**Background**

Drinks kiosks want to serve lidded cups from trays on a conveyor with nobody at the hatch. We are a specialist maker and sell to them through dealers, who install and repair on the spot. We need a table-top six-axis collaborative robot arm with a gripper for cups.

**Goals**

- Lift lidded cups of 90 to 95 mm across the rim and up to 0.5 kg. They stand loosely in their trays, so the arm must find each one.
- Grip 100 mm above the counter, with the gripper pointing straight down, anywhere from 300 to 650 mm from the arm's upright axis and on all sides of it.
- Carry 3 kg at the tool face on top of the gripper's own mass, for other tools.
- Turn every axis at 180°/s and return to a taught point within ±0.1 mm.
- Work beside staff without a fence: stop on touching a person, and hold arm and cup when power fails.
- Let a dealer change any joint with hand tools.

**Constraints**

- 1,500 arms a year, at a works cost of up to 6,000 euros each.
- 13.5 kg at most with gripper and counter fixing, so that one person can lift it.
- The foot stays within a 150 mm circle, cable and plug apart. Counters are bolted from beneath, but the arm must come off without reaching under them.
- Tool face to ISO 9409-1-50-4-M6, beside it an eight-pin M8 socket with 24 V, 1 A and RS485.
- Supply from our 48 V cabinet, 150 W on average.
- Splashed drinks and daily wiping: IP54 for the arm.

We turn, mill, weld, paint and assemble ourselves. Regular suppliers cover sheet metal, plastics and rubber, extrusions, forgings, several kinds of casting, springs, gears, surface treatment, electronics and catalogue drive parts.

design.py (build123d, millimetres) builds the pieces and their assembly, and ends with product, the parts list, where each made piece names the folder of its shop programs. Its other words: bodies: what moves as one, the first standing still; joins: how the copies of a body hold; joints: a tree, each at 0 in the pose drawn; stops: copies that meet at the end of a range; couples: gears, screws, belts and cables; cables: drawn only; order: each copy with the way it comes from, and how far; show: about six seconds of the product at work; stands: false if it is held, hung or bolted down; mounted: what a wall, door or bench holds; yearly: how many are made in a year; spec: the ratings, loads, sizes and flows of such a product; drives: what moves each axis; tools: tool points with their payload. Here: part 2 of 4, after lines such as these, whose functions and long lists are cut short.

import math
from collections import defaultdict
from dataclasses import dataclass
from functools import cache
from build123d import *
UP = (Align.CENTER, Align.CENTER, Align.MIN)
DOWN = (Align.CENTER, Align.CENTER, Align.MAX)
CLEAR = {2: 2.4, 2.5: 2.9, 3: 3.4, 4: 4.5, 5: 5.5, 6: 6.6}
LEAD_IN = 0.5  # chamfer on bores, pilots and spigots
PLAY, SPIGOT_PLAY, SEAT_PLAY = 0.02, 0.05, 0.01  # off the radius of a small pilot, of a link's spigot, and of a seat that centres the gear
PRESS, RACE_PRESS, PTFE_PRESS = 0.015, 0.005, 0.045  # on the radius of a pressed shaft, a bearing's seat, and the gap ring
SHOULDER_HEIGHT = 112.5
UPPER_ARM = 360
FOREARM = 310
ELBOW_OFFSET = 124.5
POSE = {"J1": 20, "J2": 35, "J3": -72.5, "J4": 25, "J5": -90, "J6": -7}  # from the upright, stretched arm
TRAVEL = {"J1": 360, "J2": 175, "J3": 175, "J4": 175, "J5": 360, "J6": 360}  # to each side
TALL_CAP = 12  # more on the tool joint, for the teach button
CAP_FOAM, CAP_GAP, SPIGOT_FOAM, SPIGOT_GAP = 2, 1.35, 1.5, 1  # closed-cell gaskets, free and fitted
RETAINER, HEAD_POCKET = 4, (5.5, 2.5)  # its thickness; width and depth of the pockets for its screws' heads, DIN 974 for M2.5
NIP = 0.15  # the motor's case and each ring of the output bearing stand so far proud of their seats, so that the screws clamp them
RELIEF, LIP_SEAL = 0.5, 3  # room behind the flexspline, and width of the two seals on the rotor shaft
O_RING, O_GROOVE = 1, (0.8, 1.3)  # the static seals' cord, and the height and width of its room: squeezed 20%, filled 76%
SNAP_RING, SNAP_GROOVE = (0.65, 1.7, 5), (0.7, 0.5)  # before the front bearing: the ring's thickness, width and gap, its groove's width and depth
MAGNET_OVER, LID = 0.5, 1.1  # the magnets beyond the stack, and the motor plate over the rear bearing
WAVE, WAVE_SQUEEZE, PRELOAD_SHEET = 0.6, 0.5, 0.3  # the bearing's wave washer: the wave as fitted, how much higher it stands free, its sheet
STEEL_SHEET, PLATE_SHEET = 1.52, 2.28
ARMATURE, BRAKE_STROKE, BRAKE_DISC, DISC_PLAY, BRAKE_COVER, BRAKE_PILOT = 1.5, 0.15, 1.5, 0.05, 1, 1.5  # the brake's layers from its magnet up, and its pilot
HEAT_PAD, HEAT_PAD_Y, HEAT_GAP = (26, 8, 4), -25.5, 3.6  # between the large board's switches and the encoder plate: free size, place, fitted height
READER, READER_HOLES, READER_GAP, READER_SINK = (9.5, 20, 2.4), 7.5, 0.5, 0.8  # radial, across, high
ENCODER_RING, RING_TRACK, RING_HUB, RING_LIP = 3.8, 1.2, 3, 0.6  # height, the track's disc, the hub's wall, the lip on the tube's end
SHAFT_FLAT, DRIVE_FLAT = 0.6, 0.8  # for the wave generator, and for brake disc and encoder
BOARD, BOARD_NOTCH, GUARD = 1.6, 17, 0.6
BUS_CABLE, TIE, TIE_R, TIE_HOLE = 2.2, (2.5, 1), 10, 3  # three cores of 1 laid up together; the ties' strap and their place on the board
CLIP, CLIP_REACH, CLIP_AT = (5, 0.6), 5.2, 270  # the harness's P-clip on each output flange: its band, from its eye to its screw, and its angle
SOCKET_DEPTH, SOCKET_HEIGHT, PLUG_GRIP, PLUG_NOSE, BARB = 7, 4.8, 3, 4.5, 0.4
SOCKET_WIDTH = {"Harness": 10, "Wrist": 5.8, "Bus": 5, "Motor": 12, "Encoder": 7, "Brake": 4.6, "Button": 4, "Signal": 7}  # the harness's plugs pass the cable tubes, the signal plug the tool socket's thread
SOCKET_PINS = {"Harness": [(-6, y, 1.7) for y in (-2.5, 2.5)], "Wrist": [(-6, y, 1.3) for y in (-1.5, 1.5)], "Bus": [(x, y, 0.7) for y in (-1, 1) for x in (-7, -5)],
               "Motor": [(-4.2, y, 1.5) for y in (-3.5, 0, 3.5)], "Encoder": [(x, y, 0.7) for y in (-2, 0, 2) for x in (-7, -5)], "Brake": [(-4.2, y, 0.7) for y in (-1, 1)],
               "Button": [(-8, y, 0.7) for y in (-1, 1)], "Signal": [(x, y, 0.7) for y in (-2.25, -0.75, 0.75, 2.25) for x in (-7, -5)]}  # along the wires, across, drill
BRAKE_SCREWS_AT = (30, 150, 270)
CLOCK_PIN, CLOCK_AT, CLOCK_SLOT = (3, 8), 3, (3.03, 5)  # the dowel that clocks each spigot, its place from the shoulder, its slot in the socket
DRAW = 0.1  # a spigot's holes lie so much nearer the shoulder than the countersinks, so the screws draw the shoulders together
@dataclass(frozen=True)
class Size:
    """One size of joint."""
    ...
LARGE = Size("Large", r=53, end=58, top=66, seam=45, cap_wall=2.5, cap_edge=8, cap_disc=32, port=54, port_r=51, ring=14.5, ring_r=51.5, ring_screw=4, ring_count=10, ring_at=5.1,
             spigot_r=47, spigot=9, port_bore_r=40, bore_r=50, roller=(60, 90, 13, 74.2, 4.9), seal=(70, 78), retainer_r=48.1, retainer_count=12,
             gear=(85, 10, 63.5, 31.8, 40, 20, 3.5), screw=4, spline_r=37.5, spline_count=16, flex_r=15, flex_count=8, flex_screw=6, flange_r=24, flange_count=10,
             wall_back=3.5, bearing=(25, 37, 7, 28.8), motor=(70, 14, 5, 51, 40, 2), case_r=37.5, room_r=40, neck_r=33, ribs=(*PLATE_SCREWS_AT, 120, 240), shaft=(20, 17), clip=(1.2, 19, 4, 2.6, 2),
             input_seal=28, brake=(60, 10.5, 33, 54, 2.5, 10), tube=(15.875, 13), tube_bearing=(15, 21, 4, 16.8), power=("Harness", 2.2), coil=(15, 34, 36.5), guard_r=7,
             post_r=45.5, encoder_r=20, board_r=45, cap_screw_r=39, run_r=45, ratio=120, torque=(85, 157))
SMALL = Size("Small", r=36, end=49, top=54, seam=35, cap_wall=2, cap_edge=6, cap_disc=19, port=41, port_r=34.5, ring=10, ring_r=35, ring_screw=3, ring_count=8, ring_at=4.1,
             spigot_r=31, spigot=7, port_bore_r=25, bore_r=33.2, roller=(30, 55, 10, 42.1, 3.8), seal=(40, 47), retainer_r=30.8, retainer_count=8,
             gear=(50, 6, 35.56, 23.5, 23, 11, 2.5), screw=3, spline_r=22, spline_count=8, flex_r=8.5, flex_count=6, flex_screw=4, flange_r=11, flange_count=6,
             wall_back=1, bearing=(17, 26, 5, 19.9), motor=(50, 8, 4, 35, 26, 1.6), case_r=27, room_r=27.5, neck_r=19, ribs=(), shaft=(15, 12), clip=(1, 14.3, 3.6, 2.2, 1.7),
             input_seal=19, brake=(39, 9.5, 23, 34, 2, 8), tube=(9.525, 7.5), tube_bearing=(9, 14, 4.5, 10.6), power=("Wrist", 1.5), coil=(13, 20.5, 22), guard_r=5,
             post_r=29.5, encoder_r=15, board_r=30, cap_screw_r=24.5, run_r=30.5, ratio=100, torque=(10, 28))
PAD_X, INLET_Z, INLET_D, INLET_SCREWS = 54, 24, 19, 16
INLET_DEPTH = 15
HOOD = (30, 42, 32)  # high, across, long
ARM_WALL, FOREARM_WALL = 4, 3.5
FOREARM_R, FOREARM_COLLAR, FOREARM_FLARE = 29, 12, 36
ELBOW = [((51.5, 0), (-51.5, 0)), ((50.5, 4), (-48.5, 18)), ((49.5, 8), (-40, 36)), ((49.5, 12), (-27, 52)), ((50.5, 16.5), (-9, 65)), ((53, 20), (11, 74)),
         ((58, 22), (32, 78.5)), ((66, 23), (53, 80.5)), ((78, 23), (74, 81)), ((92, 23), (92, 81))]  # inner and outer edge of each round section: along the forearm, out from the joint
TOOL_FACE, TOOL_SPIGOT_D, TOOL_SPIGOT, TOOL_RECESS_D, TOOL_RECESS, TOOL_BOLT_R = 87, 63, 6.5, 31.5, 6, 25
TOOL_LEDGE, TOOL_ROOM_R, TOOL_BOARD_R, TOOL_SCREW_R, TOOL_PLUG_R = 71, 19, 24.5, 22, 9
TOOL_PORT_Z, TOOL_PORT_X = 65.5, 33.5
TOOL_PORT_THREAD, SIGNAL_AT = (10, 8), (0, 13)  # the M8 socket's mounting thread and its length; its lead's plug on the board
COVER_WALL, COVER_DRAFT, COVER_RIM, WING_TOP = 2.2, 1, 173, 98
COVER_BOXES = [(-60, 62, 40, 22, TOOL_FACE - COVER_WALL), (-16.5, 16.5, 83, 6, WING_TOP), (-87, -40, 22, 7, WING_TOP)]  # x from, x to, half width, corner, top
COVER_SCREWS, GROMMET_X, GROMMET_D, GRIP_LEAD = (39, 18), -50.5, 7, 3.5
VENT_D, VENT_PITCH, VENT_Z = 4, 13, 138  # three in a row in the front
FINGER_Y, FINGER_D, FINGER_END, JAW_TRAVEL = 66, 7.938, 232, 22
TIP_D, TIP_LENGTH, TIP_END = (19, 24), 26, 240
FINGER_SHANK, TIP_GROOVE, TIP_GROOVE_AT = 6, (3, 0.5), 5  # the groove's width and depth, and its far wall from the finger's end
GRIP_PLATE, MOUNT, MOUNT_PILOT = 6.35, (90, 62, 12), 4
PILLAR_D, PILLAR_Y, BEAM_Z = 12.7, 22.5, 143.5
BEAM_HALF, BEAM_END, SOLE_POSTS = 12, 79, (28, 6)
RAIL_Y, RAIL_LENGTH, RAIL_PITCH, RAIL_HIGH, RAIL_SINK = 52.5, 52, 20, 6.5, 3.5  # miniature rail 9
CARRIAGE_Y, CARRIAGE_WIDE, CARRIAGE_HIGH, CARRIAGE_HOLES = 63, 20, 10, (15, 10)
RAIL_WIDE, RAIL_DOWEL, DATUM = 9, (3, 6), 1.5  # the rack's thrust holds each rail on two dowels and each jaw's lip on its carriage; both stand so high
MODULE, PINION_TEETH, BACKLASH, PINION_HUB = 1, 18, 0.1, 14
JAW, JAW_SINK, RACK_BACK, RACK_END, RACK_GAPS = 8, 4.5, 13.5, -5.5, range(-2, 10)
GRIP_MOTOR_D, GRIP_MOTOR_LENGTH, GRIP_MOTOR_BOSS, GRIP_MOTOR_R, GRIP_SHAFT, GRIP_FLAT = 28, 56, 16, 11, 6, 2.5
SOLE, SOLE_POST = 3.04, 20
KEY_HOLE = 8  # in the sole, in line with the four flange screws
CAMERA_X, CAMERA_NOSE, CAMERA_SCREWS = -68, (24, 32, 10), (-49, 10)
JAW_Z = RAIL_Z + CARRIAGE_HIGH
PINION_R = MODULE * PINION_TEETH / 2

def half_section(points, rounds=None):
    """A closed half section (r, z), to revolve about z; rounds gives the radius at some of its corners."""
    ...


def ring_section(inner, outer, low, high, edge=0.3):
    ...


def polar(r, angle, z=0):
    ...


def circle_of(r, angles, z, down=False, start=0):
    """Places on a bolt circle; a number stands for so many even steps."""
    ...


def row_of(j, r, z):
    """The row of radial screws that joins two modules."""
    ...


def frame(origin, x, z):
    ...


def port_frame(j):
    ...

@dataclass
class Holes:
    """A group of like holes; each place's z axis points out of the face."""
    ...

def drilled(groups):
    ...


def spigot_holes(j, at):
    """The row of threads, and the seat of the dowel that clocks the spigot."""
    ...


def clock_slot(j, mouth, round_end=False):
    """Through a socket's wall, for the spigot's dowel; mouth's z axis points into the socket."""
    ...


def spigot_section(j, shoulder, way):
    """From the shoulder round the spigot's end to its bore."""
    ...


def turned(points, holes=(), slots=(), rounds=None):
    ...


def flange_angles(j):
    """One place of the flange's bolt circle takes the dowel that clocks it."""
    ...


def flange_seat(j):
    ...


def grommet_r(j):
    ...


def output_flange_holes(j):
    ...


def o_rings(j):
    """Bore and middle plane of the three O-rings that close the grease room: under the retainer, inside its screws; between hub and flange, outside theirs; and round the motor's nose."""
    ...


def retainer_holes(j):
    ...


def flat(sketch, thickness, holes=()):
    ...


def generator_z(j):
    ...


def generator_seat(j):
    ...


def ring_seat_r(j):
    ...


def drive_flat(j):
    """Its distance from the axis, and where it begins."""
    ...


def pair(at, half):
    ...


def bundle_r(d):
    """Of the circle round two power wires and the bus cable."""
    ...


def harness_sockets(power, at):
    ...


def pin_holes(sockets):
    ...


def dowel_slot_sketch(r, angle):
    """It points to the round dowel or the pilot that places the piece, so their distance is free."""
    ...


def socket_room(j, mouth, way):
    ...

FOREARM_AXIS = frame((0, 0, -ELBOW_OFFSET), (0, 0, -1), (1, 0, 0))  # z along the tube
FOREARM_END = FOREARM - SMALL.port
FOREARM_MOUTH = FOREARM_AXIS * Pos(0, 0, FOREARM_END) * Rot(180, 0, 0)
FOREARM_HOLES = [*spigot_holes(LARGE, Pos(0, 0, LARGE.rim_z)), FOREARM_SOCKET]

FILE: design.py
@cache
def forearm_shape(inside, stock=0):
    """Elbow and tube, outside or cored room, in the frame of the elbow joint's output."""
    walls = [LARGE.ring_r - LARGE.port_bore_r, 7, 5] + [FOREARM_WALL] * len(ELBOW)
    wall, start = FOREARM_WALL * inside, ELBOW[-1][0][0]
    collar = SMALL.spigot_r - 2.5 if inside else SMALL.port_r
    edge = [(FOREARM_R - wall, FOREARM_END - FOREARM_FLARE), (collar, FOREARM_END - FOREARM_COLLAR)]
    with BuildPart() as tube:
        revolve(half_section([(0, start), (FOREARM_R - wall, start), *edge, (collar, FOREARM_END + stock), (0, FOREARM_END + stock)], dict(zip(edge, (50, 15)))), Axis.Z)
    edges = [[Vector(x, 0, LARGE.rim_z - out) for x, out in pair] for pair in ELBOW]
    with BuildPart() as shape:
        for (a, b), less in zip(edges, walls):
            with BuildSketch(Plane((a + b) / 2, x_dir=(0, 1, 0), z_dir=(b - a).cross(Vector(0, 1, 0)))):
                Circle((a - b).length / 2 - less * inside)
        with BuildLine():
            Spline(*[(a + b) / 2 for a, b in edges], tangents=[(0, 0, -1), (1, 0, 0)])
        sweep(multisection=True)
        add(FOREARM_AXIS * tube.part)
    return shape.part


def make_forearm():
    outside, room, slot = forearm_shape(False), forearm_shape(True), clock_slot(SMALL, FOREARM_MOUTH)
    with BuildPart() as socket:
        revolve(socket_room(SMALL, FOREARM_END, -1), Axis.Z)
    with BuildPart() as arm:
        add(outside)
        add([room, FOREARM_AXIS * socket.part, slot], mode=Mode.SUBTRACT)
        revolve(half_section([*spigot_section(LARGE, LARGE.rim_z, 1), (LARGE.port_bore_r, LARGE.rim_z)]), Axis.Z)
        add(drilled(FOREARM_HOLES), mode=Mode.SUBTRACT)
    return arm.part


# ======== Tool flange and gripper
TOOL_BOLTS_AT, TOOL_SCREWS_AT = (45, 135, 225, 315), (25, 115, 205, 295)
TOOL_FLANGE_SECTION = [(0, TOOL_FACE - TOOL_RECESS - 2.5), (TOOL_ROOM_R, TOOL_FACE - TOOL_RECESS - 2.5), (TOOL_ROOM_R, TOOL_LEDGE), (SMALL.port_bore_r, TOOL_LEDGE), *spigot_section(SMALL, -SMALL.rim_z, -1)[::-1],
                       (SMALL.port_r - 0.3, -SMALL.rim_z), (SMALL.port_r, 0.3 - SMALL.rim_z), (SMALL.port_r, TOOL_FACE - TOOL_SPIGOT - 1), (SMALL.port_r - 1, TOOL_FACE - TOOL_SPIGOT), (TOOL_SPIGOT_D / 2 - PLAY, TOOL_FACE - TOOL_SPIGOT),
                       (TOOL_SPIGOT_D / 2 - PLAY, TOOL_FACE - LEAD_IN), (TOOL_SPIGOT_D / 2 - PLAY - LEAD_IN, TOOL_FACE), (TOOL_RECESS_D / 2 + LEAD_IN, TOOL_FACE), (TOOL_RECESS_D / 2, TOOL_FACE - LEAD_IN),
                       (TOOL_RECESS_D / 2, TOOL_FACE - TOOL_RECESS), (0, TOOL_FACE - TOOL_RECESS)]
TOOL_PORT = frame((TOOL_PORT_X, 0, TOOL_PORT_Z), (0, 1, 0), (1, 0, 0))
TOOL_FLANGE_HOLES = [Holes("tool screws", "tap", 6, 10.5, circle_of(TOOL_BOLT_R, TOOL_BOLTS_AT, TOOL_FACE), through=False), Holes("tool dowel", "ream", 6, 6, [polar(TOOL_BOLT_R, 0, TOOL_FACE)], through=False),
                     Holes("board screws", "tap", 2, 5.2, circle_of(TOOL_SCREW_R, TOOL_SCREWS_AT, TOOL_LEDGE, down=True), through=False),
                     Holes("tool socket", "tap", TOOL_PORT_THREAD[0], TOOL_PORT_X - SMALL.port_bore_r + 1, [TOOL_PORT]), *spigot_holes(SMALL, Pos(0, 0, -SMALL.rim_z) * Rot(0, 180, 0))]


def make_tool_flange():
    with BuildPart() as flange:
        revolve(half_section(TOOL_FLANGE_SECTION), Axis.Z)
        with Locations(TOOL_PORT):
            Box(TOOL_SPIGOT_D, TOOL_SPIGOT_D, 5, align=UP, mode=Mode.SUBTRACT)  # the socket's seat
        add(drilled(TOOL_FLANGE_HOLES), mode=Mode.SUBTRACT)
    return flange.part


TOOL_BOARD = Pos(0, 0, TOOL_LEDGE) * Rot(180, 0, 0)
TOOL_SOCKETS = [*harness_sockets(SMALL.power[0], Pos(-TOOL_PLUG_R, 0, BOARD)), ("Signal", Pos(*SIGNAL_AT, BOARD))]  # all on the open side
TOOL_BOARD_HOLES = Holes("screws", "drill", 2.2, BOARD, circle_of(TOOL_SCREW_R, [-a for a in TOOL_SCREWS_AT], BOARD))


def tool_board_sketch():
    with BuildSketch() as board:
        Circle(TOOL_BOARD_R)
    return board.sketch


def make_tool_board():
    return flat(tool_board_sketch(), BOARD, [TOOL_BOARD_HOLES, *pin_holes(TOOL_SOCKETS)])


def corners(x, y, z, down=False):
    return [Pos(a * x, b * y, z) * Rot(180 * down, 0, 0) for a in (-1, 1) for b in (-1, 1)]


MOUNT_HOLES = [Holes("flange screws", "drill", CLEAR[6], GRIP_PLATE, circle_of(TOOL_BOLT_R, TOOL_BOLTS_AT, TOOL_FACE, down=True)),
               Holes("pillar screws", "drill", CLEAR[4], GRIP_PLATE, circle_of(PILLAR_Y, (90, 270), TOOL_FACE, down=True), sink=9.4), Holes("cover screws", "tap", 3, GRIP_PLATE, corners(*COVER_SCREWS, TOOL_FACE, down=True))]


def mount_sketch():
    with BuildSketch() as plate:
        RectangleRounded(*MOUNT)
    return plate.sketch


def make_gripper_mount():
    with BuildPart() as mount:
        extrude(Pos(0, 0, TOOL_FACE) * mount_sketch(), amount=GRIP_PLATE)
        with Locations((0, 0, TOOL_FACE)):
            Cylinder(TOOL_RECESS_D / 2 - PLAY, MOUNT_PILOT, align=DOWN)
        chamfer(mount.edges().sort_by(Axis.Z)[0], 0.3)
        Hole(GRIP_MOTOR_D / 2 + 0.5)  # room for the motor's brake
        extrude(Pos(0, 0, TOOL_FACE) * dowel_slot_sketch(TOOL_BOLT_R, 0), amount=GRIP_PLATE, mode=Mode.SUBTRACT)
        add(drilled(MOUNT_HOLES), mode=Mode.SUBTRACT)
    return mount.part


PILLAR_LENGTH = BEAM_Z - TOOL_FACE - GRIP_PLATE
PILLAR_SECTION = [(0, 0), *ring_section(0, PILLAR_D / 2, 0, PILLAR_LENGTH, LEAD_IN)[1:5], (0, PILLAR_LENGTH)]
PILLAR_HOLES = [Holes("screws", "tap", 4, 8.5, [Rot(180, 0, 0), Pos(0, 0, PILLAR_LENGTH)], through=False)]


def make_pillar():
    return turned(PILLAR_SECTION, PILLAR_HOLES)


RAIL_SCREWS = [Pos(0, side * (RAIL_Y + k * RAIL_PITCH), 0) for side in (1, -1) for k in (-1, 0, 1)]
BEAM_HOLES = [Holes("motor boss", "ream", GRIP_MOTOR_BOSS, GRIP_PLATE, [Pos(0, 0, GRIP_PLATE)]), Holes("motor screws", "drill", CLEAR[3], GRIP_PLATE, circle_of(GRIP_MOTOR_R, 4, GRIP_PLATE, start=45)),
              Holes("pillar screws", "drill", CLEAR[4], GRIP_PLATE, circle_of(PILLAR_Y, (90, 270), GRIP_PLATE)), Holes("rail screws", "tap", 3, GRIP_PLATE, [Pos(0, 0, GRIP_PLATE) * p for p in RAIL_SCREWS]),
              Holes("sole standoffs", "tap", 3, GRIP_PLATE, corners(*SOLE_POSTS, GRIP_PLATE)),
              Holes("rail dowels", "ream", RAIL_DOWEL[0], GRIP_PLATE, [Rot(0, 0, turn) * at for turn in (0, 180) for at in pair(Pos((RAIL_WIDE + RAIL_DOWEL[0]) / 2, RAIL_Y, GRIP_PLATE), RAIL_PITCH)])]


def beam_sketch():
    with BuildSketch() as beam:
        Rectangle(2 * BEAM_HALF, 2 * BEAM_END)
        Rectangle(2 * SOLE_POSTS[0] + 12, 2 * SOLE_POSTS[1] + 8)
        fillet(beam.vertices(), 4)
    return beam.sketch


def make_rail_beam():
    return flat(beam_sketch(), GRIP_PLATE, BEAM_HOLES)


JAW_HOLES = [Holes("carriage screws", "drill", CLEAR[3], JAW, [Pos(0, CARRIAGE_Y, 0) * p for p in corners(CARRIAGE_HOLES[0] / 2, CARRIAGE_HOLES[1] / 2, JAW)], counterbore=(6, JAW_SINK)),
             Holes("finger", "ream", FINGER_SHANK, JAW, [Pos(0, FINGER_Y, JAW)])]


def jaw_sketch():
    """The blank: a pad on the carriage, and an arm that reaches past the pinion."""
    tips, near, far = PINION_R - MODULE, CARRIAGE_Y - 10, CARRIAGE_Y + 10
    with BuildSketch() as jaw:
        with BuildLine():
            Polyline((tips, RACK_END), (RACK_BACK, RACK_END), (RACK_BACK, far), (-BEAM_HALF, far), (-BEAM_HALF, near), (tips, near - 12), close=True)
        make_face()
        fillet(jaw.vertices().sort_by_distance((tips, near - 12, 0))[0], 6)
        fillet(jaw.vertices().filter_by(lambda v: v.X < 0 or v.Y > FINGER_Y), 3)
    return jaw.sketch


def make_jaw():
    half, slope = math.pi * MODULE / 4 + BACKLASH / 2, math.tan(math.radians(20))
    with BuildPart() as jaw:
        extrude(Pos(0, 0, -DATUM) * jaw_sketch(), amount=JAW + DATUM)
        with Locations((-CARRIAGE_WIDE / 2, 0, 0)):
            Box(2 * CARRIAGE_WIDE, 4 * CARRIAGE_Y, DATUM, align=(Align.MIN, Align.CENTER, Align.MAX), mode=Mode.SUBTRACT)  # leaves the lip
        with BuildSketch():
            with Locations(*[(PINION_R, k * math.pi * MODULE) for k in RACK_GAPS]):
                Polygon(*[(x, side * (half - slope * x)) for side, x in ((-1, -MODULE), (-1, 1.25 * MODULE), (1, 1.25 * MODULE), (1, -MODULE))], align=None)
        extrude(amount=JAW, mode=Mode.SUBTRACT)
        add(drilled(JAW_HOLES), mode=Mode.SUBTRACT)
    return jaw.part


PINION_LOW = 1 - CARRIAGE_HIGH
PINION_SECTION = [(GRIP_SHAFT / 2, PINION_LOW + 0.3), (GRIP_SHAFT / 2 + 0.3, PINION_LOW), (PINION_HUB / 2 - 0.3, PINION_LOW), (PINION_HUB / 2, PINION_LOW + 0.3), (PINION_HUB / 2, -0.5), (PINION_R + MODULE, -0.5),
                  (PINION_R + MODULE, JAW + 0.5), (GRIP_SHAFT / 2, JAW + 0.5)]
PINION_HOLES = [Holes("set screw", "tap", 4, (PINION_HUB - GRIP_SHAFT) / 2 + 0.5, [Pos(PINION_HUB / 2, 0, PINION_LOW / 2 - 0.3) * Rot(0, 90, 0)])]


def make_pinion():
    pressure = math.radians(20)
    base, root, tip = PINION_R * math.cos(pressure), PINION_R - 1.25 * MODULE, PINION_R + MODULE + 0.2
    involute = lambda r: math.sqrt((r / base) ** 2 - 1) - math.acos(base / r)
    half_gap = lambda r: (math.pi * MODULE / 4 + BACKLASH / 2) / PINION_R - involute(PINION_R) + involute(max(r, base))
    flank = [(r * math.cos(half_gap(r)), r * math.sin(half_gap(r))) for r in (root, *[base + (tip - base) * k / 4 for k in range(5)])]
    with BuildSketch() as gap:
        with BuildLine():
            for side in (1, -1):
                Line(*[(x, side * y) for x, y in flank[:2]])
                Spline(*[(x, side * y) for x, y in flank[1:]])
            for x, y in (flank[0], flank[-1]):
                Line((x, y), (x, -y))
        make_face()
    with BuildPart() as pinion:
        revolve(half_section(PINION_SECTION), Axis.Z)
        with BuildSketch(Plane.XY.offset(-0.5)):
            with PolarLocations(0, PINION_TEETH, start_angle=180 / PINION_TEETH):
                add(gap.sketch)
        extrude(amount=JAW + 1, mode=Mode.SUBTRACT)
        add(drilled(PINION_HOLES), mode=Mode.SUBTRACT)
    return pinion.part


FINGER_LENGTH = FINGER_END - JAW_Z - JAW
FINGER_SECTION = [(0, 0.5 - JAW), (FINGER_SHANK / 2 - 0.3, 0.5 - JAW), (FINGER_SHANK / 2 + PRESS, 1 - JAW), (FINGER_SHANK / 2 + PRESS, 0), (FINGER_D / 2, 0), (FINGER_D / 2, FINGER_LENGTH - 1),
                  (FINGER_D / 2 - 1, FINGER_LENGTH), (0, FINGER_LENGTH)]
TIP_SEAT = TIP_LENGTH - TIP_END + FINGER_END
TIP_BEAD = [(FINGER_D / 2 - less, TIP_SEAT - TIP_GROOVE_AT + along * TIP_GROOVE[0]) for less, along in ((0.15, 1), (TIP_GROOVE[1], 0.9), (TIP_GROOVE[1], 0.3), (0.12, 0))]
TIP_SECTION = [(TIP_D[0] / 2, 0), (TIP_D[1] / 2, TIP_LENGTH), (7, TIP_LENGTH), (6, TIP_SEAT + 4), (0, TIP_SEAT + 4), (0, TIP_SEAT), (FINGER_D / 2 - 0.15, TIP_SEAT), *TIP_BEAD, (FINGER_D / 2 - 0.1, 0)]


def make_finger():
    with BuildPart() as finger:
        revolve(half_section(FINGER_SECTION), Axis.Z)
        with BuildSketch(Plane.XY.offset(FINGER_LENGTH - TIP_GROOVE_AT)):
            Circle(FINGER_D)
            Circle(FINGER_D / 2 - TIP_GROOVE[1], mode=Mode.SUBTRACT)
        extrude(amount=TIP_GROOVE[0], mode=Mode.SUBTRACT)
    return finger.part


def make_finger_tip():
    with BuildPart() as tip:
        revolve(half_section(TIP_SECTION, {TIP_SECTION[0]: 2, TIP_SECTION[1]: 2}), Axis.Z)
    return tip.part


@cache
def cover_shape(inside):
    """Body, two wings and the camera's box, each narrowing toward the flange."""
    wall, slope = COVER_WALL * inside, math.tan(math.radians(COVER_DRAFT))
    with BuildPart() as shape:
        for x0, x1, half, corner, top in COVER_BOXES:
            with BuildPart() as box:
                for z in (COVER_RIM, top + wall):
                    less = wall + slope * (COVER_RIM - z)
                    with BuildSketch(Plane(((x0 + x1) / 2, 0, z))):
                        RectangleRounded(x1 - x0 - 2 * less, 2 * half - 2 * less, corner - wall)
                loft(ruled=True)
                fillet(box.faces().sort_by(Axis.Z)[0].edges(), 3.2 - wall)
            if not inside and shape.edges(Select.NEW):
                fillet(shape.edges(Select.NEW), 1)
    return shape.part


def cover_openings():
    top = TOOL_FACE - COVER_WALL
    return [at * Cone(d / 2 + 0.05, d / 2, COVER_WALL, align=UP) for d, places in ((TOOL_SPIGOT_D + 0.6, [Pos(0, 0, top)]), (CLEAR[3], corners(*COVER_SCREWS, top)), (GROMMET_D, [Pos(GROMMET_X, 0, top)])) for at in places]


VENTS = Holes("vents", "drill", VENT_D, 2 * COVER_WALL, [Pos(COVER_BOXES[0][1], k * VENT_PITCH, VENT_Z) * Rot(0, 90, 0) for k in (-1, 0, 1)])


def make_gripper_cover():
    outside, room, openings = cover_shape(False), cover_shape(True), cover_openings()
    with BuildPart() as cover:
        add(outside)
        add([room, *openings, *drilled([VENTS])], mode=Mode.SUBTRACT)
    return cover.part


def sole_sketch():
    less = COVER_WALL + 0.6
    with BuildSketch() as sole:
        for x0, x1, half, corner, _ in COVER_BOXES:
            with Locations(((x0 + x1) / 2, 0)):
                RectangleRounded(x1 - x0 - 2 * less, 2 * half - 2 * less, corner - less)
        with Locations(*pair(Location(), FINGER_Y - JAW_TRAVEL / 2)):
            SlotOverall(JAW_TRAVEL + FINGER_D, FINGER_D + 1.4, rotation=90, mode=Mode.SUBTRACT)  # its ends stop the fingers
        with Locations((CAMERA_X, 0)):
            RectangleRounded(CAMERA_NOSE[0] + 1.2, CAMERA_NOSE[1] + 1.2, 3.6, mode=Mode.SUBTRACT)
        with Locations(*corners(*SOLE_POSTS, 0), *pair(Pos(CAMERA_SCREWS[0], 0), CAMERA_SCREWS[1])):
            Circle(CLEAR[3] / 2, mode=Mode.SUBTRACT)
        with Locations(*circle_of(TOOL_BOLT_R, TOOL_BOLTS_AT, 0)):
            Circle(KEY_HOLE / 2, mode=Mode.SUBTRACT)
    return sole.sketch


def make_gripper_sole():
    return flat(sole_sketch(), SOLE)


# ======== Bought parts, to their catalogue sizes
SCREW_KINDS = {"Cap screw": "ISO4762", "Button screw": "ISO7380", "Countersunk screw": "ISO10642"}
SCREW_HEADS = {"Cap screw": {2: (3.8, 2, 1.5), 2.5: (4.5, 2.5, 2), 3: (5.5, 3, 2.5), 4: (7, 4, 3), 5: (8.5, 5, 4), 6: (10, 6, 5)},
               "Button screw": {2.5: (4.7, 1.4, 1.5), 3: (5.7, 1.65, 2)}, "Countersunk screw": {3: (6.72, 1.86, 2), 4: (8.96, 2.48, 2.5), 5: (11.2, 3.1, 3)}}  # across, high, key
INLET_FLANGE, INLET_COLLAR, HOOD_X, GLAND = (26, 42, 4), (21, 21, 13), 9, (17, 18)
BUTTON_D, BUTTON_DEPTH, BUTTON_TRAVEL = 12, 10, 1.5
TOOL_PLUG_X, TOOL_PLUG_ARM = 15, 17
CAMERA_BODY = (38, 36, 30)
SOCKET_REACH = PLUG_GRIP + SOCKET_DEPTH - 0.5  # of a socket that is built into a unit, with its plug
GRIP_SOCKETS = [frame((-GRIP_MOTOR_D / 2 - SOCKET_REACH, 0, z - SOCKET_HEIGHT / 2), (-1, 0, 0), (0, 0, 1)) for z in (-31, -17)]  # on the servo: supply, and on to the camera
INLET_PLUGS = frame((-SOCKET_HEIGHT / 2, 0, -INLET_DEPTH - SOCKET_REACH), (0, 0, -1), (1, 0, 0))  # on the inlet's back; they pass its hole
CAMERA_SOCKET = frame((CAMERA_X + 6 - SOCKET_HEIGHT / 2, 12, -CAMERA_BODY[2] - SOCKET_REACH), (0, 0, -1), (1, 0, 0))


def make_screw(kind, d, length):
    across, high, key = SCREW_HEADS[kind][d]
    head = {"Cap screw": [(d / 2, 0), (across / 2, 0), (across / 2, 0.9 * high), (across / 2 - 0.1 * high, high), (0, high)],
            "Button screw": [(d / 2, 0), (across / 2, 0), (across / 2, 0.25 * high), (0.42 * across, 0.7 * high), (0.28 * across, high), (0, high)],
            "Countersunk screw": [(d / 2, -high), (across / 2, 0), (0, 0)]}[kind]
    with BuildPart() as screw:
        revolve(half_section([(0, -length), (d / 2, -length), *head]), Axis.Z)
        with BuildSketch(Plane.XY.offset(head[-1][1])):
            RegularPolygon(key / 2, 6, major_radius=False)
        extrude(amount=-0.6 * high, mode=Mode.SUBTRACT)
    return screw.part


def make_set_screw(d, length):
    with BuildPart() as screw:
        Cylinder(d / 2, length, align=DOWN)
        with BuildSketch():
            RegularPolygon(d / 4, 6, major_radius=False)
        extrude(amount=-length / 2, mode=Mode.SUBTRACT)
    return screw.part


def make_dowel(d, length):
    return turned([(0, 0), *ring_section(0, d / 2, 0, length, d / 10)[1:5], (0, length)])


def make_ring(inner, outer, high):
    with BuildPart() as ring:
        with BuildSketch():
            Circle(outer)
            Circle(inner, mode=Mode.SUBTRACT)
        extrude(amount=high)
    return ring.part


def make_ball_bearing_ring(sizes, outer):
    bore, outside, width, inner = sizes
    r, deep = inner / 2 + 0.1 * outer, (inner - bore) / 4
    balls = [(r, 0.3 * width), (r - deep, 0.4 * width), (r - deep, 0.6 * width), (r, 0.7 * width)]
    if outer:
        return turned([(r + 0.15, 0), *balls, (r + 0.15, width), *ring_section(r, outside / 2, 0, width)[4:0:-1]])
    return turned([(r, 0), *balls, (r, width), *ring_section(bore / 2, r, 0, width)[5:], (bore / 2 + 0.3, 0)])


def make_roller_bearing_ring(j, outer):
    bore, outside, width, circle, roller = j.roller
    r, v, mid = circle / 2 + 0.25 * outer, 0.707 * roller, width / 2
    track = [(r, mid - v), (r + v, mid), (r, mid + v)]
    if outer:
        return turned([(r, 0), *track, (r, width), *ring_section(r, outside / 2, 0, width, LEAD_IN)[4:0:-1]])
    return turned([(bore / 2, LEAD_IN), (bore / 2 + LEAD_IN, 0), (r - 0.25, 0), (r - 0.25, mid - v), *track, (r - 0.25, mid + v), (r - 0.25, width), (bore / 2 + LEAD_IN, width), (bore / 2, width - LEAD_IN)])


def seal_sizes(j):
    """Bore, outside and width of the three seals that shut the grease in: on the output, round the rotor shaft and inside it."""
    return {"shaft seal": (*j.seal, RETAINER), "input seal": (j.input_seal, j.bearing[1], LIP_SEAL), "tube seal": (*j.tube_bearing[:2], LIP_SEAL)}


def make_shaft_seal(j, kind):
    """The lip is drawn as it stands free."""
    bore, outside, width = seal_sizes(j)[kind]
    lip, case, k = bore / 2 - 0.15, outside / 2 + 0.05, min(1, (outside - bore) / 7)
    return turned([(lip + 1.3, 0), (case, 0), (case, width - 0.4), (case - 0.4 * k, width), (case - 1.2 * k, width), (case - 1.2 * k, k), (lip + 1.3 + 0.5 * k, k), (lip + 0.9 * k, 0.75 * width), (lip, 0.65 * width)])


def make_circular_spline(j):
    holes = Holes("screws", "drill", CLEAR[j.screw], j.gear[1], circle_of(j.spline_r, j.spline_count, j.spline_z))
    return turned(ring_section(0.501 * j.gear[2], j.gear[0] / 2, generator_z(j), j.spline_z), [holes])


def make_flexspline(j):
    r, wall, boss, bore = 0.4965 * j.gear[2], 0.012 * j.gear[2], j.gear[4] / 2, j.gear[5] / 2
    low, top, teeth = j.cup_z + 1.2, j.cup_z + j.gear[6], generator_z(j)
    cup = [(bore, j.cup_z + 0.3), (bore + 0.3, j.cup_z), (boss - 0.3, j.cup_z), (boss, j.cup_z + 0.3), (boss, low), (r - 4 * wall, low), (r - wall / 2, low + 3.5 * wall), (r - wall / 2, teeth - wall), (r, teeth), (r, j.spline_z),
           (r - 1.5 * wall, j.spline_z), (r - 1.5 * wall, low + 4 * wall), (r - 4.5 * wall, low + wall), (boss, low + wall), (boss, top), (bore, top)]
    return turned(cup, [Holes("screws", "drill", CLEAR[j.flex_screw], j.gear[6], circle_of(j.flex_r, j.flex_count, top))])


def make_wave_generator(j):
    ball, track, low, top = 0.07 * j.gear[2], 0.41 * j.gear[2], generator_z(j), generator_seat(j)[1]
    gap = [(track - 0.4 * ball, low), (track - 0.4 * ball, low + j.gear[1] / 2), (track + 0.4 * ball, low + j.gear[1] / 2), (track + 0.4 * ball, low)]
    with BuildPart() as generator:
        revolve(half_section([(j.shaft[0] / 2, low), *gap, (0.475 * j.gear[2], low), (0.475 * j.gear[2], top), (j.shaft[0] / 2 + 0.3, top), (j.shaft[0] / 2, top - 0.3)]), Axis.Z)
        with Locations(*circle_of(track, 23, low + j.gear[1] / 2)):
            Sphere(ball / 2)
        with Locations((j.shaft[0] / 2 - SHAFT_FLAT + PLAY, 0, low)):
            Box(2, j.shaft[0] / 2, top - low - 0.3, align=(Align.MIN, Align.CENTER, Align.MIN))  # the bore's flat
    return generator.part


def make_stator(j):
    with BuildPart() as stack:
        revolve(half_section(ring_section(j.motor[3] / 2, j.motor[0] / 2, j.stack_z, j.stack_z + j.motor[1])), Axis.Z)
        with Locations(*circle_of(j.motor[3] / 2, 18, j.stack_z)):
            Box(2.4, 1.2, j.motor[1], align=UP, mode=Mode.SUBTRACT)  # slot mouths
    return stack.part


def winding_radii(j):
    return j.motor[3] / 2 + 1.3, j.motor[0] / 2 - j.motor[5]


def make_windings(j):
    (inner, outer), high = winding_radii(j), j.motor[2]
    with BuildPart() as windings:
        for root, way in ((j.stack_z, -1), (j.stack_z + j.motor[1], 1)):
            revolve(half_section([(inner, root), (outer, root), (outer, root + way * (high - 1)), (outer - 1, root + way * high), (inner + 1, root + way * high), (inner, root + way * (high - 1))]), Axis.Z)
            with Locations(*circle_of((inner + outer) / 2, 18, root + way * high)):
                Box(outer - inner + 2, 0.9, 1.5 * high, mode=Mode.SUBTRACT)  # between the coils
    return windings.part


def make_magnet_ring(j):
    outer = j.motor[3] / 2 - 0.6
    with BuildPart() as rotor:
        revolve(half_section(ring_section(j.motor[4] / 2, outer, j.stack_z - MAGNET_OVER, j.stack_z + j.motor[1] + MAGNET_OVER)), Axis.Z)
        with Locations(*circle_of(outer, 20, j.stack_z - MAGNET_OVER)):
            Box(4, 0.5, j.motor[1] + 2 * MAGNET_OVER, align=UP, mode=Mode.SUBTRACT)  # between the magnets
    return rotor.part

def make_bearing_spring(j):
    wave, waves, turns = (WAVE + WAVE_SQUEEZE) / 2, j.bearing[1] // 8, [math.radians(a) for a in range(0, 360, 10)]
    edges = [Edge.make_spline([(d / 2 * math.cos(a), d / 2 * math.sin(a), WAVE / 2 + wave * math.cos(waves * a)) for a in turns], periodic=True) for d in (j.bearing[1] * 0.84, j.bearing[1] - 0.4)]
    with BuildPart() as washer:
        extrude(Face.make_surface_from_curves(*edges), amount=PRELOAD_SHEET, dir=(0, 0, 1))
    return washer.part


def brake_sketch(j, pillars):
    """Armature and cover, cut back round the heads of the brake's screws; the armature also at the pillars that guide it."""
    with BuildSketch() as ring:
        Circle(j.brake[0] / 2)
        Circle(j.brake[2] / 2, mode=Mode.SUBTRACT)
        with Locations(*circle_of(j.brake[3] / 2 + 2, BRAKE_SCREWS_AT, 0)):
            SlotCenterToCenter(4, 2 * j.brake[4] + 0.4, mode=Mode.SUBTRACT)
        if pillars:
            with Locations(*circle_of(j.brake[3] / 2 + 2, [a + 60 for a in BRAKE_SCREWS_AT], 0)):
                SlotCenterToCenter(4, 3.1, mode=Mode.SUBTRACT)
    return ring.sketch


def make_brake_magnet(j):
    """The fixed part: the pot with coil and springs, three pillars and the cover."""
    cover, screws = j.plate_z + j.brake[1] - BRAKE_COVER, circle_of(j.brake[3] / 2, BRAKE_SCREWS_AT, j.armature_z)
    pot = turned(ring_section(j.brake[2] / 2, j.brake[0] / 2, j.plate_z, j.armature_z), [Holes("screws", "drill", CLEAR[j.brake[4]], j.armature_z - j.plate_z, screws)])
    with BuildPart() as magnet:
        add(pot)
        with Locations(*circle_of(j.brake[3] / 2, [a + 60 for a in BRAKE_SCREWS_AT], j.armature_z)):
            Cylinder(1.5, cover - j.armature_z, align=UP)
        extrude(Pos(0, 0, cover) * brake_sketch(j, pillars=False), amount=BRAKE_COVER)
    return magnet.part


def make_brake_armature(j):
    return flat(Pos(0, 0, j.armature_z) * brake_sketch(j, pillars=True), ARMATURE)


def make_brake_disc(j):
    """Lined on both faces; its hub slides on the shaft's flat."""
    bore, hub, r, (flat_r, flat_z), top = j.bearing[0] / 2 + PLAY, j.brake[2] / 2 - 1, j.brake[3] / 2 - j.brake[4] - 0.5, drive_flat(j), j.disc_z + BRAKE_DISC
    with BuildPart() as disc:
        revolve(half_section([(bore, flat_z + 1), (bore + 0.5, flat_z + 0.5), (hub, flat_z + 0.5), (hub, j.disc_z), (r, j.disc_z), (r, top), (bore, top)]), Axis.Z)
        with Locations((-flat_r - PLAY, 0, top)):
            Box(DRIVE_FLAT + 0.2, 10 * DRIVE_FLAT + j.brake[4] - 1, top - flat_z - 1, align=(Align.MAX, Align.CENTER, Align.MAX))
    return disc.part


def ring_screw(j, output):
    """The mouth of an encoder ring's set screw. The two rings stand hub to hub, with both readers between their tracks."""
    bore, z = (j.tube_bearing[0] / 2, j.rings_top - RING_TRACK - 1.2) if output else (ring_seat_r(j), j.ring_z + RING_TRACK + 1.2)
    return Pos(-bore - RING_HUB, 0, z) * Rot(0, -90, 0)


def make_encoder_ring(j, output):
    """The motor's ring stops on the shaft's shoulder, the output's with its lip on the tube's end."""
    if output:
        bore, back, way = j.tube_bearing[0] / 2, j.rings_top, -1
        inside = [(bore + 0.3, back - ENCODER_RING), (bore, back - ENCODER_RING + 0.3), (bore, back - RING_LIP), (j.tube[1] / 2, back - RING_LIP), (j.tube[1] / 2 + RING_LIP, back)]
    else:
        bore, back, way = ring_seat_r(j), j.ring_z, 1
        inside = [(bore, back + ENCODER_RING), (bore, back + 0.15), (bore + 0.15, back)]
    hub, track = bore + RING_HUB, back + way * RING_TRACK
    return turned([*inside, (j.encoder_r, back), (j.encoder_r, track), (hub, track), (hub, back + way * ENCODER_RING)], [Holes("set screw", "tap", 2, RING_HUB + 0.3, [ring_screw(j, output)])])


def make_circlip(j):
    thickness, groove, lug, width, hole = j.clip
    with BuildPart() as clip:
        with BuildSketch():
            with Locations((0, 0.2 * width)):
                Circle(groove / 2 + 0.8 * width)
            with Locations((0, -0.3 * groove)):
                Rectangle(2.9 * lug, groove, align=(Align.CENTER, Align.MAX))
            Circle(groove / 2 + lug, mode=Mode.INTERSECT)
            Circle(groove / 2, mode=Mode.SUBTRACT)
            Rectangle(0.9 * lug, 2 * groove, align=(Align.CENTER, Align.MAX), mode=Mode.SUBTRACT)
            with Locations(*circle_of((groove + lug) / 2, (250, 290), 0)):
                Circle(hole / 2, mode=Mode.SUBTRACT)
        extrude(amount=thickness)
    return clip.part


def make_retaining_ring(j):
    """One turn of flat wire; its gap closes as it goes in."""
    (thick, wide, gap), outer = SNAP_RING, j.bearing[1] / 2 + SNAP_GROOVE[1]
    with BuildPart() as ring:
        with BuildSketch():
            Circle(outer)
            Circle(outer - wide, mode=Mode.SUBTRACT)
            Rectangle(gap, outer, align=(Align.CENTER, Align.MIN), mode=Mode.SUBTRACT)
        extrude(amount=thick)
    return ring.part


def make_o_ring(j, kind):
    with BuildPart() as ring:
        Torus((o_rings(j)[kind][0] + O_RING) / 2, O_RING / 2)
    return ring.part


def standoff_thread(d, length):
    return min(2 * d, length - 1)


def make_standoff(d, across, length, stud):
    with BuildPart() as standoff:
        with BuildSketch():
            RegularPolygon(across / 2, 6, major_radius=False, rotation=30)
        extrude(amount=length)
        Cylinder(d / 2, stud, align=DOWN)
        with Locations((0, 0, length)):
            Cylinder(d / 2, standoff_thread(d, length), align=DOWN, mode=Mode.SUBTRACT)
    return standoff.part


def make_reader(output):
    with BuildSketch() as plan:
        RectangleRounded(READER[0], READER[1], 1.5)
    return flat(plan.sketch, READER[2], [Holes("screws", "drill", 2.2, READER[2], pair(Pos(0, 0, READER[2]), READER_HOLES), counterbore=(4.2, READER_SINK) * output)])


def make_heat_pad():
    with BuildPart() as pad:
        Box(*HEAT_PAD, align=UP)
    return pad.part


def plug_nose(kind, play=0):
    """The plug's section; its two cut corners are the key."""
    y, z = SOCKET_WIDTH[kind] / 2 - 0.7 + play, SOCKET_HEIGHT / 2 - 0.7 + play
    with BuildSketch(Plane((-PLUG_GRIP, 0, SOCKET_HEIGHT / 2), x_dir=(0, -1, 0), z_dir=(-1, 0, 0))) as nose:
        Polygon((-y, -z), (y, -z), (y, z - 0.6), (y - 0.6, z), (0.6 - y, z), (-y, z - 0.6), align=None)
    return nose.sketch


def socket_shell(kind):
    with BuildPart() as shell:
        with Locations((-PLUG_GRIP, 0, 0)):
            Box(SOCKET_DEPTH, SOCKET_WIDTH[kind], SOCKET_HEIGHT, align=(Align.MAX, Align.CENTER, Align.MIN))
        extrude(plug_nose(kind, PLAY), amount=PLUG_NOSE, dir=(-1, 0, 0), mode=Mode.SUBTRACT)
        with Locations((-PLUG_GRIP - 1.95, 0, SOCKET_HEIGHT)):
            Box(2.2, 1.4, 1, align=(Align.MAX, Align.CENTER, Align.MAX), mode=Mode.SUBTRACT)  # the latch's window
    return shell.part


def make_socket(kind):
    shell = socket_shell(kind)
    with BuildPart() as socket:
        add(shell)
        for x, y, drill in SOCKET_PINS[kind]:
            with Locations((x, y, 0)):
                Cylinder(drill / 2 - 0.1, BOARD + 0.2, align=DOWN)
    return socket.part


def make_plug(kind):
    catch, roof = -PLUG_GRIP - 2, SOCKET_HEIGHT - 0.7
    with BuildPart() as plug:
        with Locations((0, 0, SOCKET_HEIGHT / 2)):
            Box(PLUG_GRIP, SOCKET_WIDTH[kind], SOCKET_HEIGHT - 0.6, align=(Align.MAX, Align.CENTER, Align.CENTER))
        extrude(plug_nose(kind), amount=PLUG_NOSE, dir=(-1, 0, 0))
        with BuildSketch(Plane.XZ):
            Polygon((catch, roof), (catch, roof + BARB), (catch - 0.4, roof + BARB), (catch - 2, roof), align=None)  # the latch
        extrude(amount=0.6, both=True)
    return plug.part


def make_button_body():
    r = BUTTON_D / 2
    return turned([(0, -BUTTON_DEPTH - 4), (r - 1, -BUTTON_DEPTH - 4), (r - 1, -BUTTON_DEPTH), (r, -BUTTON_DEPTH), (r, 0), (r + 1, 0), (r + 1, 0.7), (r + 0.2, 1.5), (r - 1.4, 1.5),
                   (r - 1.4, -1 - BUTTON_TRAVEL), (0, -1 - BUTTON_TRAVEL)])


def make_button_key():
    return turned([(0, -1), *ring_section(0, BUTTON_D / 2 - 1.5, -1, 1.8)[1:5], (0, 1.8)])


def make_button_nut():
    with BuildPart() as nut:
        with BuildSketch():
            RegularPolygon(BUTTON_D / 2 + 1, 6, major_radius=False)
            Circle(BUTTON_D / 2, mode=Mode.SUBTRACT)
        extrude(amount=-3)
    return nut.part


def make_inlet():
    sockets = [at * socket_shell(kind) for kind, at in harness_sockets(LARGE.power[0], INLET_PLUGS)]
    with BuildPart() as inlet:
        for (high, across, long), corner in ((INLET_FLANGE, 4), (INLET_COLLAR, 3)):
            with BuildSketch():
                RectangleRounded(high, across, corner)
            extrude(amount=long)
        Cylinder(INLET_D / 2 - 0.2, INLET_DEPTH, align=DOWN)
        add(sockets)
        with Locations(*pair(Location(), INLET_SCREWS)):
            Hole(CLEAR[3] / 2)
    return inlet.part


def make_hood():
    """The cabinet lead's plug, with its locking lever and gland."""
    with BuildPart() as hood:
        with BuildSketch(Plane.XY.offset(HOOD_X)):
            RectangleRounded(HOOD[0], HOOD[1] - 6, 5)
        extrude(amount=HOOD[2])
        fillet(hood.faces().sort_by(Axis.Z)[-1].edges(), 4)
        with BuildSketch(Plane.XY.offset(HOOD_X + 4)):
            with Locations((2, 0)):
                RectangleRounded(HOOD[0], HOOD[1], 3)
        extrude(amount=7)
        with BuildSketch(Plane.XY.offset(HOOD_X + HOOD[2])):
            RegularPolygon(GLAND[0] / 2 + 1, 6, major_radius=False)
        extrude(amount=5)
        with Locations((0, 0, HOOD_X + HOOD[2])):
            Cylinder(GLAND[0] / 2, GLAND[1], align=UP)
        fillet(hood.edges().sort_by(Axis.Z)[-1], 3)
        with BuildSketch():
            RectangleRounded(INLET_COLLAR[0] - 2 * PRESS, INLET_COLLAR[1] - 2 * PRESS, 3)
        extrude(amount=INLET_COLLAR[2], mode=Mode.SUBTRACT)
    return hood.part


def make_tool_socket():
    r, length = TOOL_PORT_THREAD[0] / 2, TOOL_PORT_THREAD[1]
    return turned([(0, -length), (r, -length), (r, 0), (r + 1, 0), (r + 1, 2.5), (3.5, 2.5), (3.5, -3), (0, -3)])


def make_tool_plug():
    with BuildPart() as plug:
        revolve(half_section([(0, -3), (3.5 + PRESS, -3), (3.5 + PRESS, 2.5), (5, 2.5), (5, 9), (4.4, 9), (4.4, TOOL_PLUG_X + 3.5), (3.4, TOOL_PLUG_X + 4.5), (0, TOOL_PLUG_X + 4.5)]), Axis.Z)
        with Locations(Location((0, 0, TOOL_PLUG_X), (0, 90, 0))):
            Cone(3.6, 2.8, TOOL_PLUG_ARM, align=UP)
    return plug.part


def make_grommet():
    r, wall, bore = GROMMET_D / 2, COVER_WALL, GRIP_LEAD / 2 - 0.1
    return turned([(bore, -1.2), (r + 1.5, -1.2), (r + 1.5, 0), (r, 0), (r, wall), (r + 1.5, wall), (r + 1.5, wall + 1.2), (bore, wall + 1.2)])


def make_key_hole_plug():
    r = KEY_HOLE / 2
    return turned([(r - 1, -1.5), (r - 0.3, -1.5), (r + BARB, -0.3), (r + BARB, 0), (r, 0), (r, SOLE), (r + 1.5, SOLE), (r + 1.5, SOLE + 0.6), (r, SOLE + 1.2), (0, SOLE + 1.2), (0, SOLE), (r - 1, SOLE)])


def make_harness_grommet(j):
    """A smooth bush as wide as the cable tube, with a flared mouth: the wires turn freely in it."""
    r, bore, seat, top = grommet_r(j), j.tube[1] / 2, flange_seat(j), j.hub_z - NIP
    return turned([(bore, top), (bore, seat + 2), (bore + 0.5, seat), (bore + 1.5, seat - 1), (r + 1.2, seat - 1), (r + 1.2, seat), (r + PRESS, seat), (r + PRESS, top - 1), (r - 0.4, top)])


def clip_eye(j):
    """The radius of the clip's eye, 0.1 under that of the wires, and the height of its middle."""
    r = bundle_r(j.power[1]) - 0.1
    return r, r + CLIP[1]


def make_harness_clip(j):
    (r, high), (wide, band) = clip_eye(j), CLIP
    with BuildPart() as clip:
        with BuildSketch(Plane.XZ):
            with Locations((-wide / 2, 0)):
                Rectangle(CLIP_REACH + wide / 2, 2 * band, align=(Align.MIN, Align.MIN))
            with Locations((CLIP_REACH, high)):
                Circle(r + band)
                Circle(r, mode=Mode.SUBTRACT)
        extrude(amount=wide / 2, both=True)
        Cylinder(CLEAR[2.5] / 2, 2 * band, align=UP, mode=Mode.SUBTRACT)
    return clip.part


def make_board_tie(j):
    """Round the wires and through the board, drawn tight and cut off at its head."""
    r = bundle_r(j.power[1])
    with BuildPart() as tie:
        with BuildSketch():
            for more, mode in ((TIE[1], Mode.ADD), (0, Mode.SUBTRACT)):
                Circle(r + more, mode=mode)
                Rectangle(2 * (r + more), r + BOARD + more, align=(Align.CENTER, Align.MAX), mode=mode)
        extrude(amount=TIE[0] / 2, both=True)
        with Locations((r + 0.5, 0.3, 0)):
            Box(4, 4, 4, align=(Align.MIN, Align.CENTER, Align.CENTER))
    return tie.part


def make_tube_guard(j):
    """In the board's hole over the tube's end."""
    r, bore = j.guard_r, j.guard_r - GUARD
    return turned([(bore, -0.5), (r - 0.2, -0.5), (r + PRESS, 0), (r + PRESS, BOARD), (r + 1, BOARD), (r + 1, BOARD + GUARD), (r, BOARD + GUARD), (bore + 0.15, BOARD + 0.4), (bore, BOARD)])


def make_gripper_motor():
    sockets = [at * socket_shell("Bus") for at in GRIP_SOCKETS]
    with BuildPart() as motor:
        Cylinder(GRIP_MOTOR_D / 2, GRIP_MOTOR_LENGTH, align=DOWN)
        chamfer(motor.edges().filter_by(GeomType.CIRCLE), 0.4)
        Cylinder(GRIP_MOTOR_BOSS / 2 - PLAY, 2, align=UP)
        with Locations(*circle_of(GRIP_MOTOR_R, 4, 0, start=45)):
            Cylinder(1.5, 5, align=DOWN, mode=Mode.SUBTRACT)
        Cylinder(GRIP_SHAFT / 2 + 0.1, 10, mode=Mode.SUBTRACT)
        add(sockets)
    return motor.part


def make_gripper_motor_shaft():
    with BuildPart() as shaft:
        revolve(half_section([(0, -5), (GRIP_SHAFT / 2 - PLAY, -5), (GRIP_SHAFT / 2 - PLAY, 19.6), (GRIP_SHAFT / 2 - 0.4, 20), (0, 20)]), Axis.Z)
        with Locations((GRIP_FLAT, 0, GRIP_PLATE)):
            Box(GRIP_SHAFT, GRIP_SHAFT, 20, align=(Align.MIN, Align.CENTER, Align.MIN), mode=Mode.SUBTRACT)
    return shaft.part


def rail_outline(play):
    side = RAIL_WIDE / 2 + play
    half = [(side, -play), (side, 3.4), (side - 0.7, 4), (side - 0.7, 4.6), (side, 5.2), (side, RAIL_HIGH + play)]
    with BuildSketch(Plane.XZ) as outline:
        Polygon(*half, *[(-x, z) for x, z in half[::-1]], align=None)
    return outline.sketch


def make_rail():
    with BuildPart() as rail:
        extrude(rail_outline(0), amount=RAIL_LENGTH / 2, both=True)
        with Locations(*[(0, k * RAIL_PITCH, RAIL_HIGH) for k in (-1, 0, 1)]):
            CounterBoreHole(1.75, 3, RAIL_SINK)
    return rail.part


def make_carriage():
    with BuildPart() as carriage:
        with Locations((0, 0, CARRIAGE_HIGH)):
            Box(CARRIAGE_WIDE, 18.9, 8, align=DOWN)
        with Locations((0, 0, 2)):
            Box(CARRIAGE_WIDE - 0.5, 28.9, 7.7, align=UP)  # end caps
        extrude(rail_outline(0.1), amount=15, both=True, mode=Mode.SUBTRACT)
        with Locations(*corners(CARRIAGE_HOLES[0] / 2, CARRIAGE_HOLES[1] / 2, CARRIAGE_HIGH)):
            Cylinder(1.5, 3, align=DOWN, mode=Mode.SUBTRACT)
    return carriage.part


def make_camera():
    socket = CAMERA_SOCKET * socket_shell("Bus")
    with BuildPart() as camera:
        with BuildSketch():
            with Locations((CAMERA_X + 5, 0)):
                RectangleRounded(*CAMERA_BODY[:2], 3)
        extrude(amount=-CAMERA_BODY[2])
        with BuildSketch():
            with Locations((CAMERA_X, 0)):
                RectangleRounded(*CAMERA_NOSE[:2], 3)
        extrude(amount=CAMERA_NOSE[2])
        with Locations((CAMERA_X, 0, CAMERA_NOSE[2])):
            Cone(6, 8, 1.5, align=DOWN, mode=Mode.SUBTRACT)  # the lens
        with Locations(*pair(Pos(CAMERA_SCREWS[0], 0), CAMERA_SCREWS[1])):
            Cylinder(1.5, 6, align=DOWN, mode=Mode.SUBTRACT)
        add(socket)
    return camera.part


# ======== Where the joints stand
@dataclass
class Joint:
    name: str
    size: Size
    at: Location  # of the housing
    out: Location  # of the output
    body: str  # that the housing belongs to
    other: str  # that the output belongs to
    way: int = 1  # -1 where the housing turns and the output faces the base
    more: float = 0  # on the cap's height


def next_output(at, j):
    """The output of the module that sits on this one's port."""
    return at * port_frame(j) * Pos(0, 0, -j.rim_z)


def next_housing(out, j):
    """The housing whose port sits on this output."""
    return out * frame((0, 0, j.rim_z - j.port), (0, 0, 1), (1, 0, 0))


BASE = Rot(0, 0, -POSE["J1"])
OUT1 = BASE * Pos(0, 0, SHOULDER_HEIGHT)
AT1 = OUT1 * Rot(0, 0, 90 + POSE["J1"])
OUT2 = next_output(AT1, LARGE)
AT2 = OUT2 * Rot(0, 0, POSE["J2"])
ARM = AT2 * frame((0, 0, 0), (0, 0, 1), (1, 0, 0))
AT3 = ARM * frame((0, 0, UPPER_ARM), (0, 0, -1), (1, 0, 0))
OUT3 = AT3 * Rot(0, 0, 180 + POSE["J3"])
AT4 = OUT3 * frame((FOREARM, 0, -ELBOW_OFFSET), (-1, 0, 0), (0, 0, -1))
OUT4 = AT4 * Rot(0, 0, POSE["J4"])
AT5 = next_housing(OUT4, SMALL)
OUT5 = AT5 * Rot(0, 0, POSE["J5"])
AT6 = next_housing(OUT5, SMALL)
OUT6 = AT6 * Rot(0, 0, POSE["J6"])
TOOL = OUT6 * frame((0, 0, 0), (-1, 0, 0), (0, 0, -1))
JOINTS = J1, J2, J3, J4, J5, J6 = (Joint("J1", LARGE, AT1, OUT1, "shoulder", "base", -1), Joint("J2", LARGE, AT2, OUT2, "upper arm", "shoulder", -1), Joint("J3", LARGE, AT3, OUT3, "upper arm", "forearm"),
                                   Joint("J4", SMALL, AT4, OUT4, "forearm", "wrist 1"), Joint("J5", SMALL, AT5, OUT5, "wrist 1", "wrist 2"), Joint("J6", SMALL, AT6, OUT6, "wrist 2", "tool", more=TALL_CAP))

# ======== Copies, bodies, joins and the order of assembly
PLACES, BODIES, FASTENERS = defaultdict(list), {"base": []}, {}
JOINS, HINGES, COUPLES, DRIVES, STOPS = [], [], [], [], []
IN_FRONT, BEHIND, OUTWARD = (0, 0, -1), (0, 0, 1), (1, 0, 0)


def xyz(at, point=(0, 0, 0)):
    return [round(v, 3) for v in (at * Pos(*point)).position]


def heading(at, way=BEHIND):
    return [round(v, 5) for v in ((at * Pos(*way)).position - at.position).normalized()]


def fit(piece, body, *places):
    """Adds copies of a piece to a body, and gives their names."""
    names = [f"{piece}-{len(PLACES[piece]) + k + 1}" for k in range(len(places))]
    PLACES[piece] += places
    BODIES.setdefault(body, []).extend(names)
    return names


def join(how, copies, others):
    JOINS.extend([a, b, how] for a in copies for b in others)
    return copies


def put(copies, at, way, travel):
    return {"put": copies, "from": heading(at, way), "travel": travel}


def group(name, steps, at, way, travel):
    return [{"group": name, "steps": steps}, put(["@" + name], at, way, travel)]


def screws(d, length, body, places, kind="Cap screw", well=0):
    """Screws that go in side by side."""
    name = f"{kind} M{d}x{length}"
    FASTENERS[name] = (kind, d, length)
    return put(fit(name, body, *places), places[0], BEHIND, length + 8 + well)


def screw_row(j, body, mouth, r):
    """The radial screws between two modules, sunk just under the surface; mouth's z axis points into the socket."""
    return [screws(j.ring_screw, 2 * j.ring_screw + 2, body, [mouth * p * Pos(0, 0, DRAW - 0.2)], "Countersunk screw") for p in row_of(j, r, j.ring_at - DRAW)]


def clock_pin(j, body, shoulder, spigot):
    at = shoulder * Pos(j.port_r - 0.3 - CLOCK_PIN[1], 0, CLOCK_AT) * Rot(0, 90, 0)
    return put(join("press", fit("Dowel {}x{}".format(*CLOCK_PIN), body, at), spigot), at, BEHIND, 12)


def tie(piece, body, at, onto):
    return {"put": join("tie", fit(piece, body, at), onto), "in_place": "tied"}


def o_ring(q, kind, body):
    return put(fit(f"{q.size.name} {kind}", body, q.at * Pos(0, 0, o_rings(q.size)[kind][1])), q.at, IN_FRONT, 15)


def seal(j, body, mouth):
    """The gasket on a socket's floor; mouth's z axis points into the socket."""
    return put(fit(f"{j.name} spigot gasket", body, mouth * Pos(0, 0, j.socket - SPIGOT_FOAM)), mouth, IN_FRONT, 15)


def hinge(name, on, moves, at, way=BEHIND, **more):
    HINGES.append({"name": name, "type": "hinge", "on": on, "moves": moves, "at": xyz(at), "axis": heading(at, way), **more})


def fit_gear(q):
    """Both splines go in first, from the front, the flexspline together with hub and output bearing: it is round and slack, and its teeth are in sight through the neck. Then retainer and output flange."""
    j, at, out, size = q.size, q.at, q.out, q.size.name
    flexspline, hub, flange, retainer = *(fit(f"{size} {piece}", q.other, out) for piece in ("flexspline", "output hub", "output flange")), fit(f"{size} bearing retainer", q.body, at)
    tube, grommet = join("press", fit(f"{size} cable tube", q.other, out), hub), join("press", fit(f"{size} harness grommet", q.other, out), flange)
    roller = fit(f"{size} roller bearing inner ring", q.other, out * Pos(0, 0, j.roller_z)) + fit(f"{size} roller bearing outer ring", q.body, at * Pos(0, 0, j.roller_z))
    dowel = join("press", fit(f"Dowel {j.screw}x10", q.other, out * polar(j.flange_r, flange_angles(j)[0][0], j.hub_z - 5.5)), hub)
    boss, long = j.cup_z + j.gear[6], 4 * j.screw
    hinge(q.name, *(q.body, q.other)[::q.way], at, range=[-TRAVEL[q.name] - POSE[q.name], TRAVEL[q.name] - POSE[q.name]])
    return flexspline, [
        put(fit(f"{size} circular spline", q.body, at), at, IN_FRONT, 60), screws(j.screw, long, q.body, [at * p for p in circle_of(j.spline_r, j.spline_count, generator_z(j), down=True)]),
        put(fit(f"{size} grease sleeve", q.body, at), at, IN_FRONT, 50),
        *group(f"{q.name} output", [{"put": hub}, put(tube, at, BEHIND, 20), put(flexspline, at, BEHIND, 100), put(fit(f"{size} clamp ring", q.other, out * Pos(0, 0, boss)), at, BEHIND, 100),
                                    screws(j.flex_screw, long, q.other, [out * p for p in circle_of(j.flex_r, j.flex_count, boss + STEEL_SHEET)]),
                                    put(roller, at, IN_FRONT, 20), put(dowel, at, IN_FRONT, 10)], at, IN_FRONT, 120),
        o_ring(q, "retainer O-ring", q.body), o_ring(q, "hub O-ring", q.other),
        *group(f"{q.name} retainer", [{"put": retainer}, put(join("press", fit(f"{size} shaft seal", q.body, at * Pos(0, 0, j.roller_z - RETAINER)), retainer), at, IN_FRONT, 10)], at, IN_FRONT, 15),
        screws(2.5, 8, q.body, [at * p * Pos(0, 0, -HEAD_POCKET[1]) for p in retainer_holes(j)[0].places]),
        *group(f"{q.name} flange", [{"put": flange}, put(join("press", fit(f"{size} gap ring", q.other, out), flange), at, BEHIND, 15)], at, IN_FRONT, 20),
        screws(j.screw, 16, q.other, [out * p for p in output_flange_holes(j)[0].places]), put(grommet, at, IN_FRONT, 25), seal(j, q.other, out * Pos(0, 0, j.rim_z))]
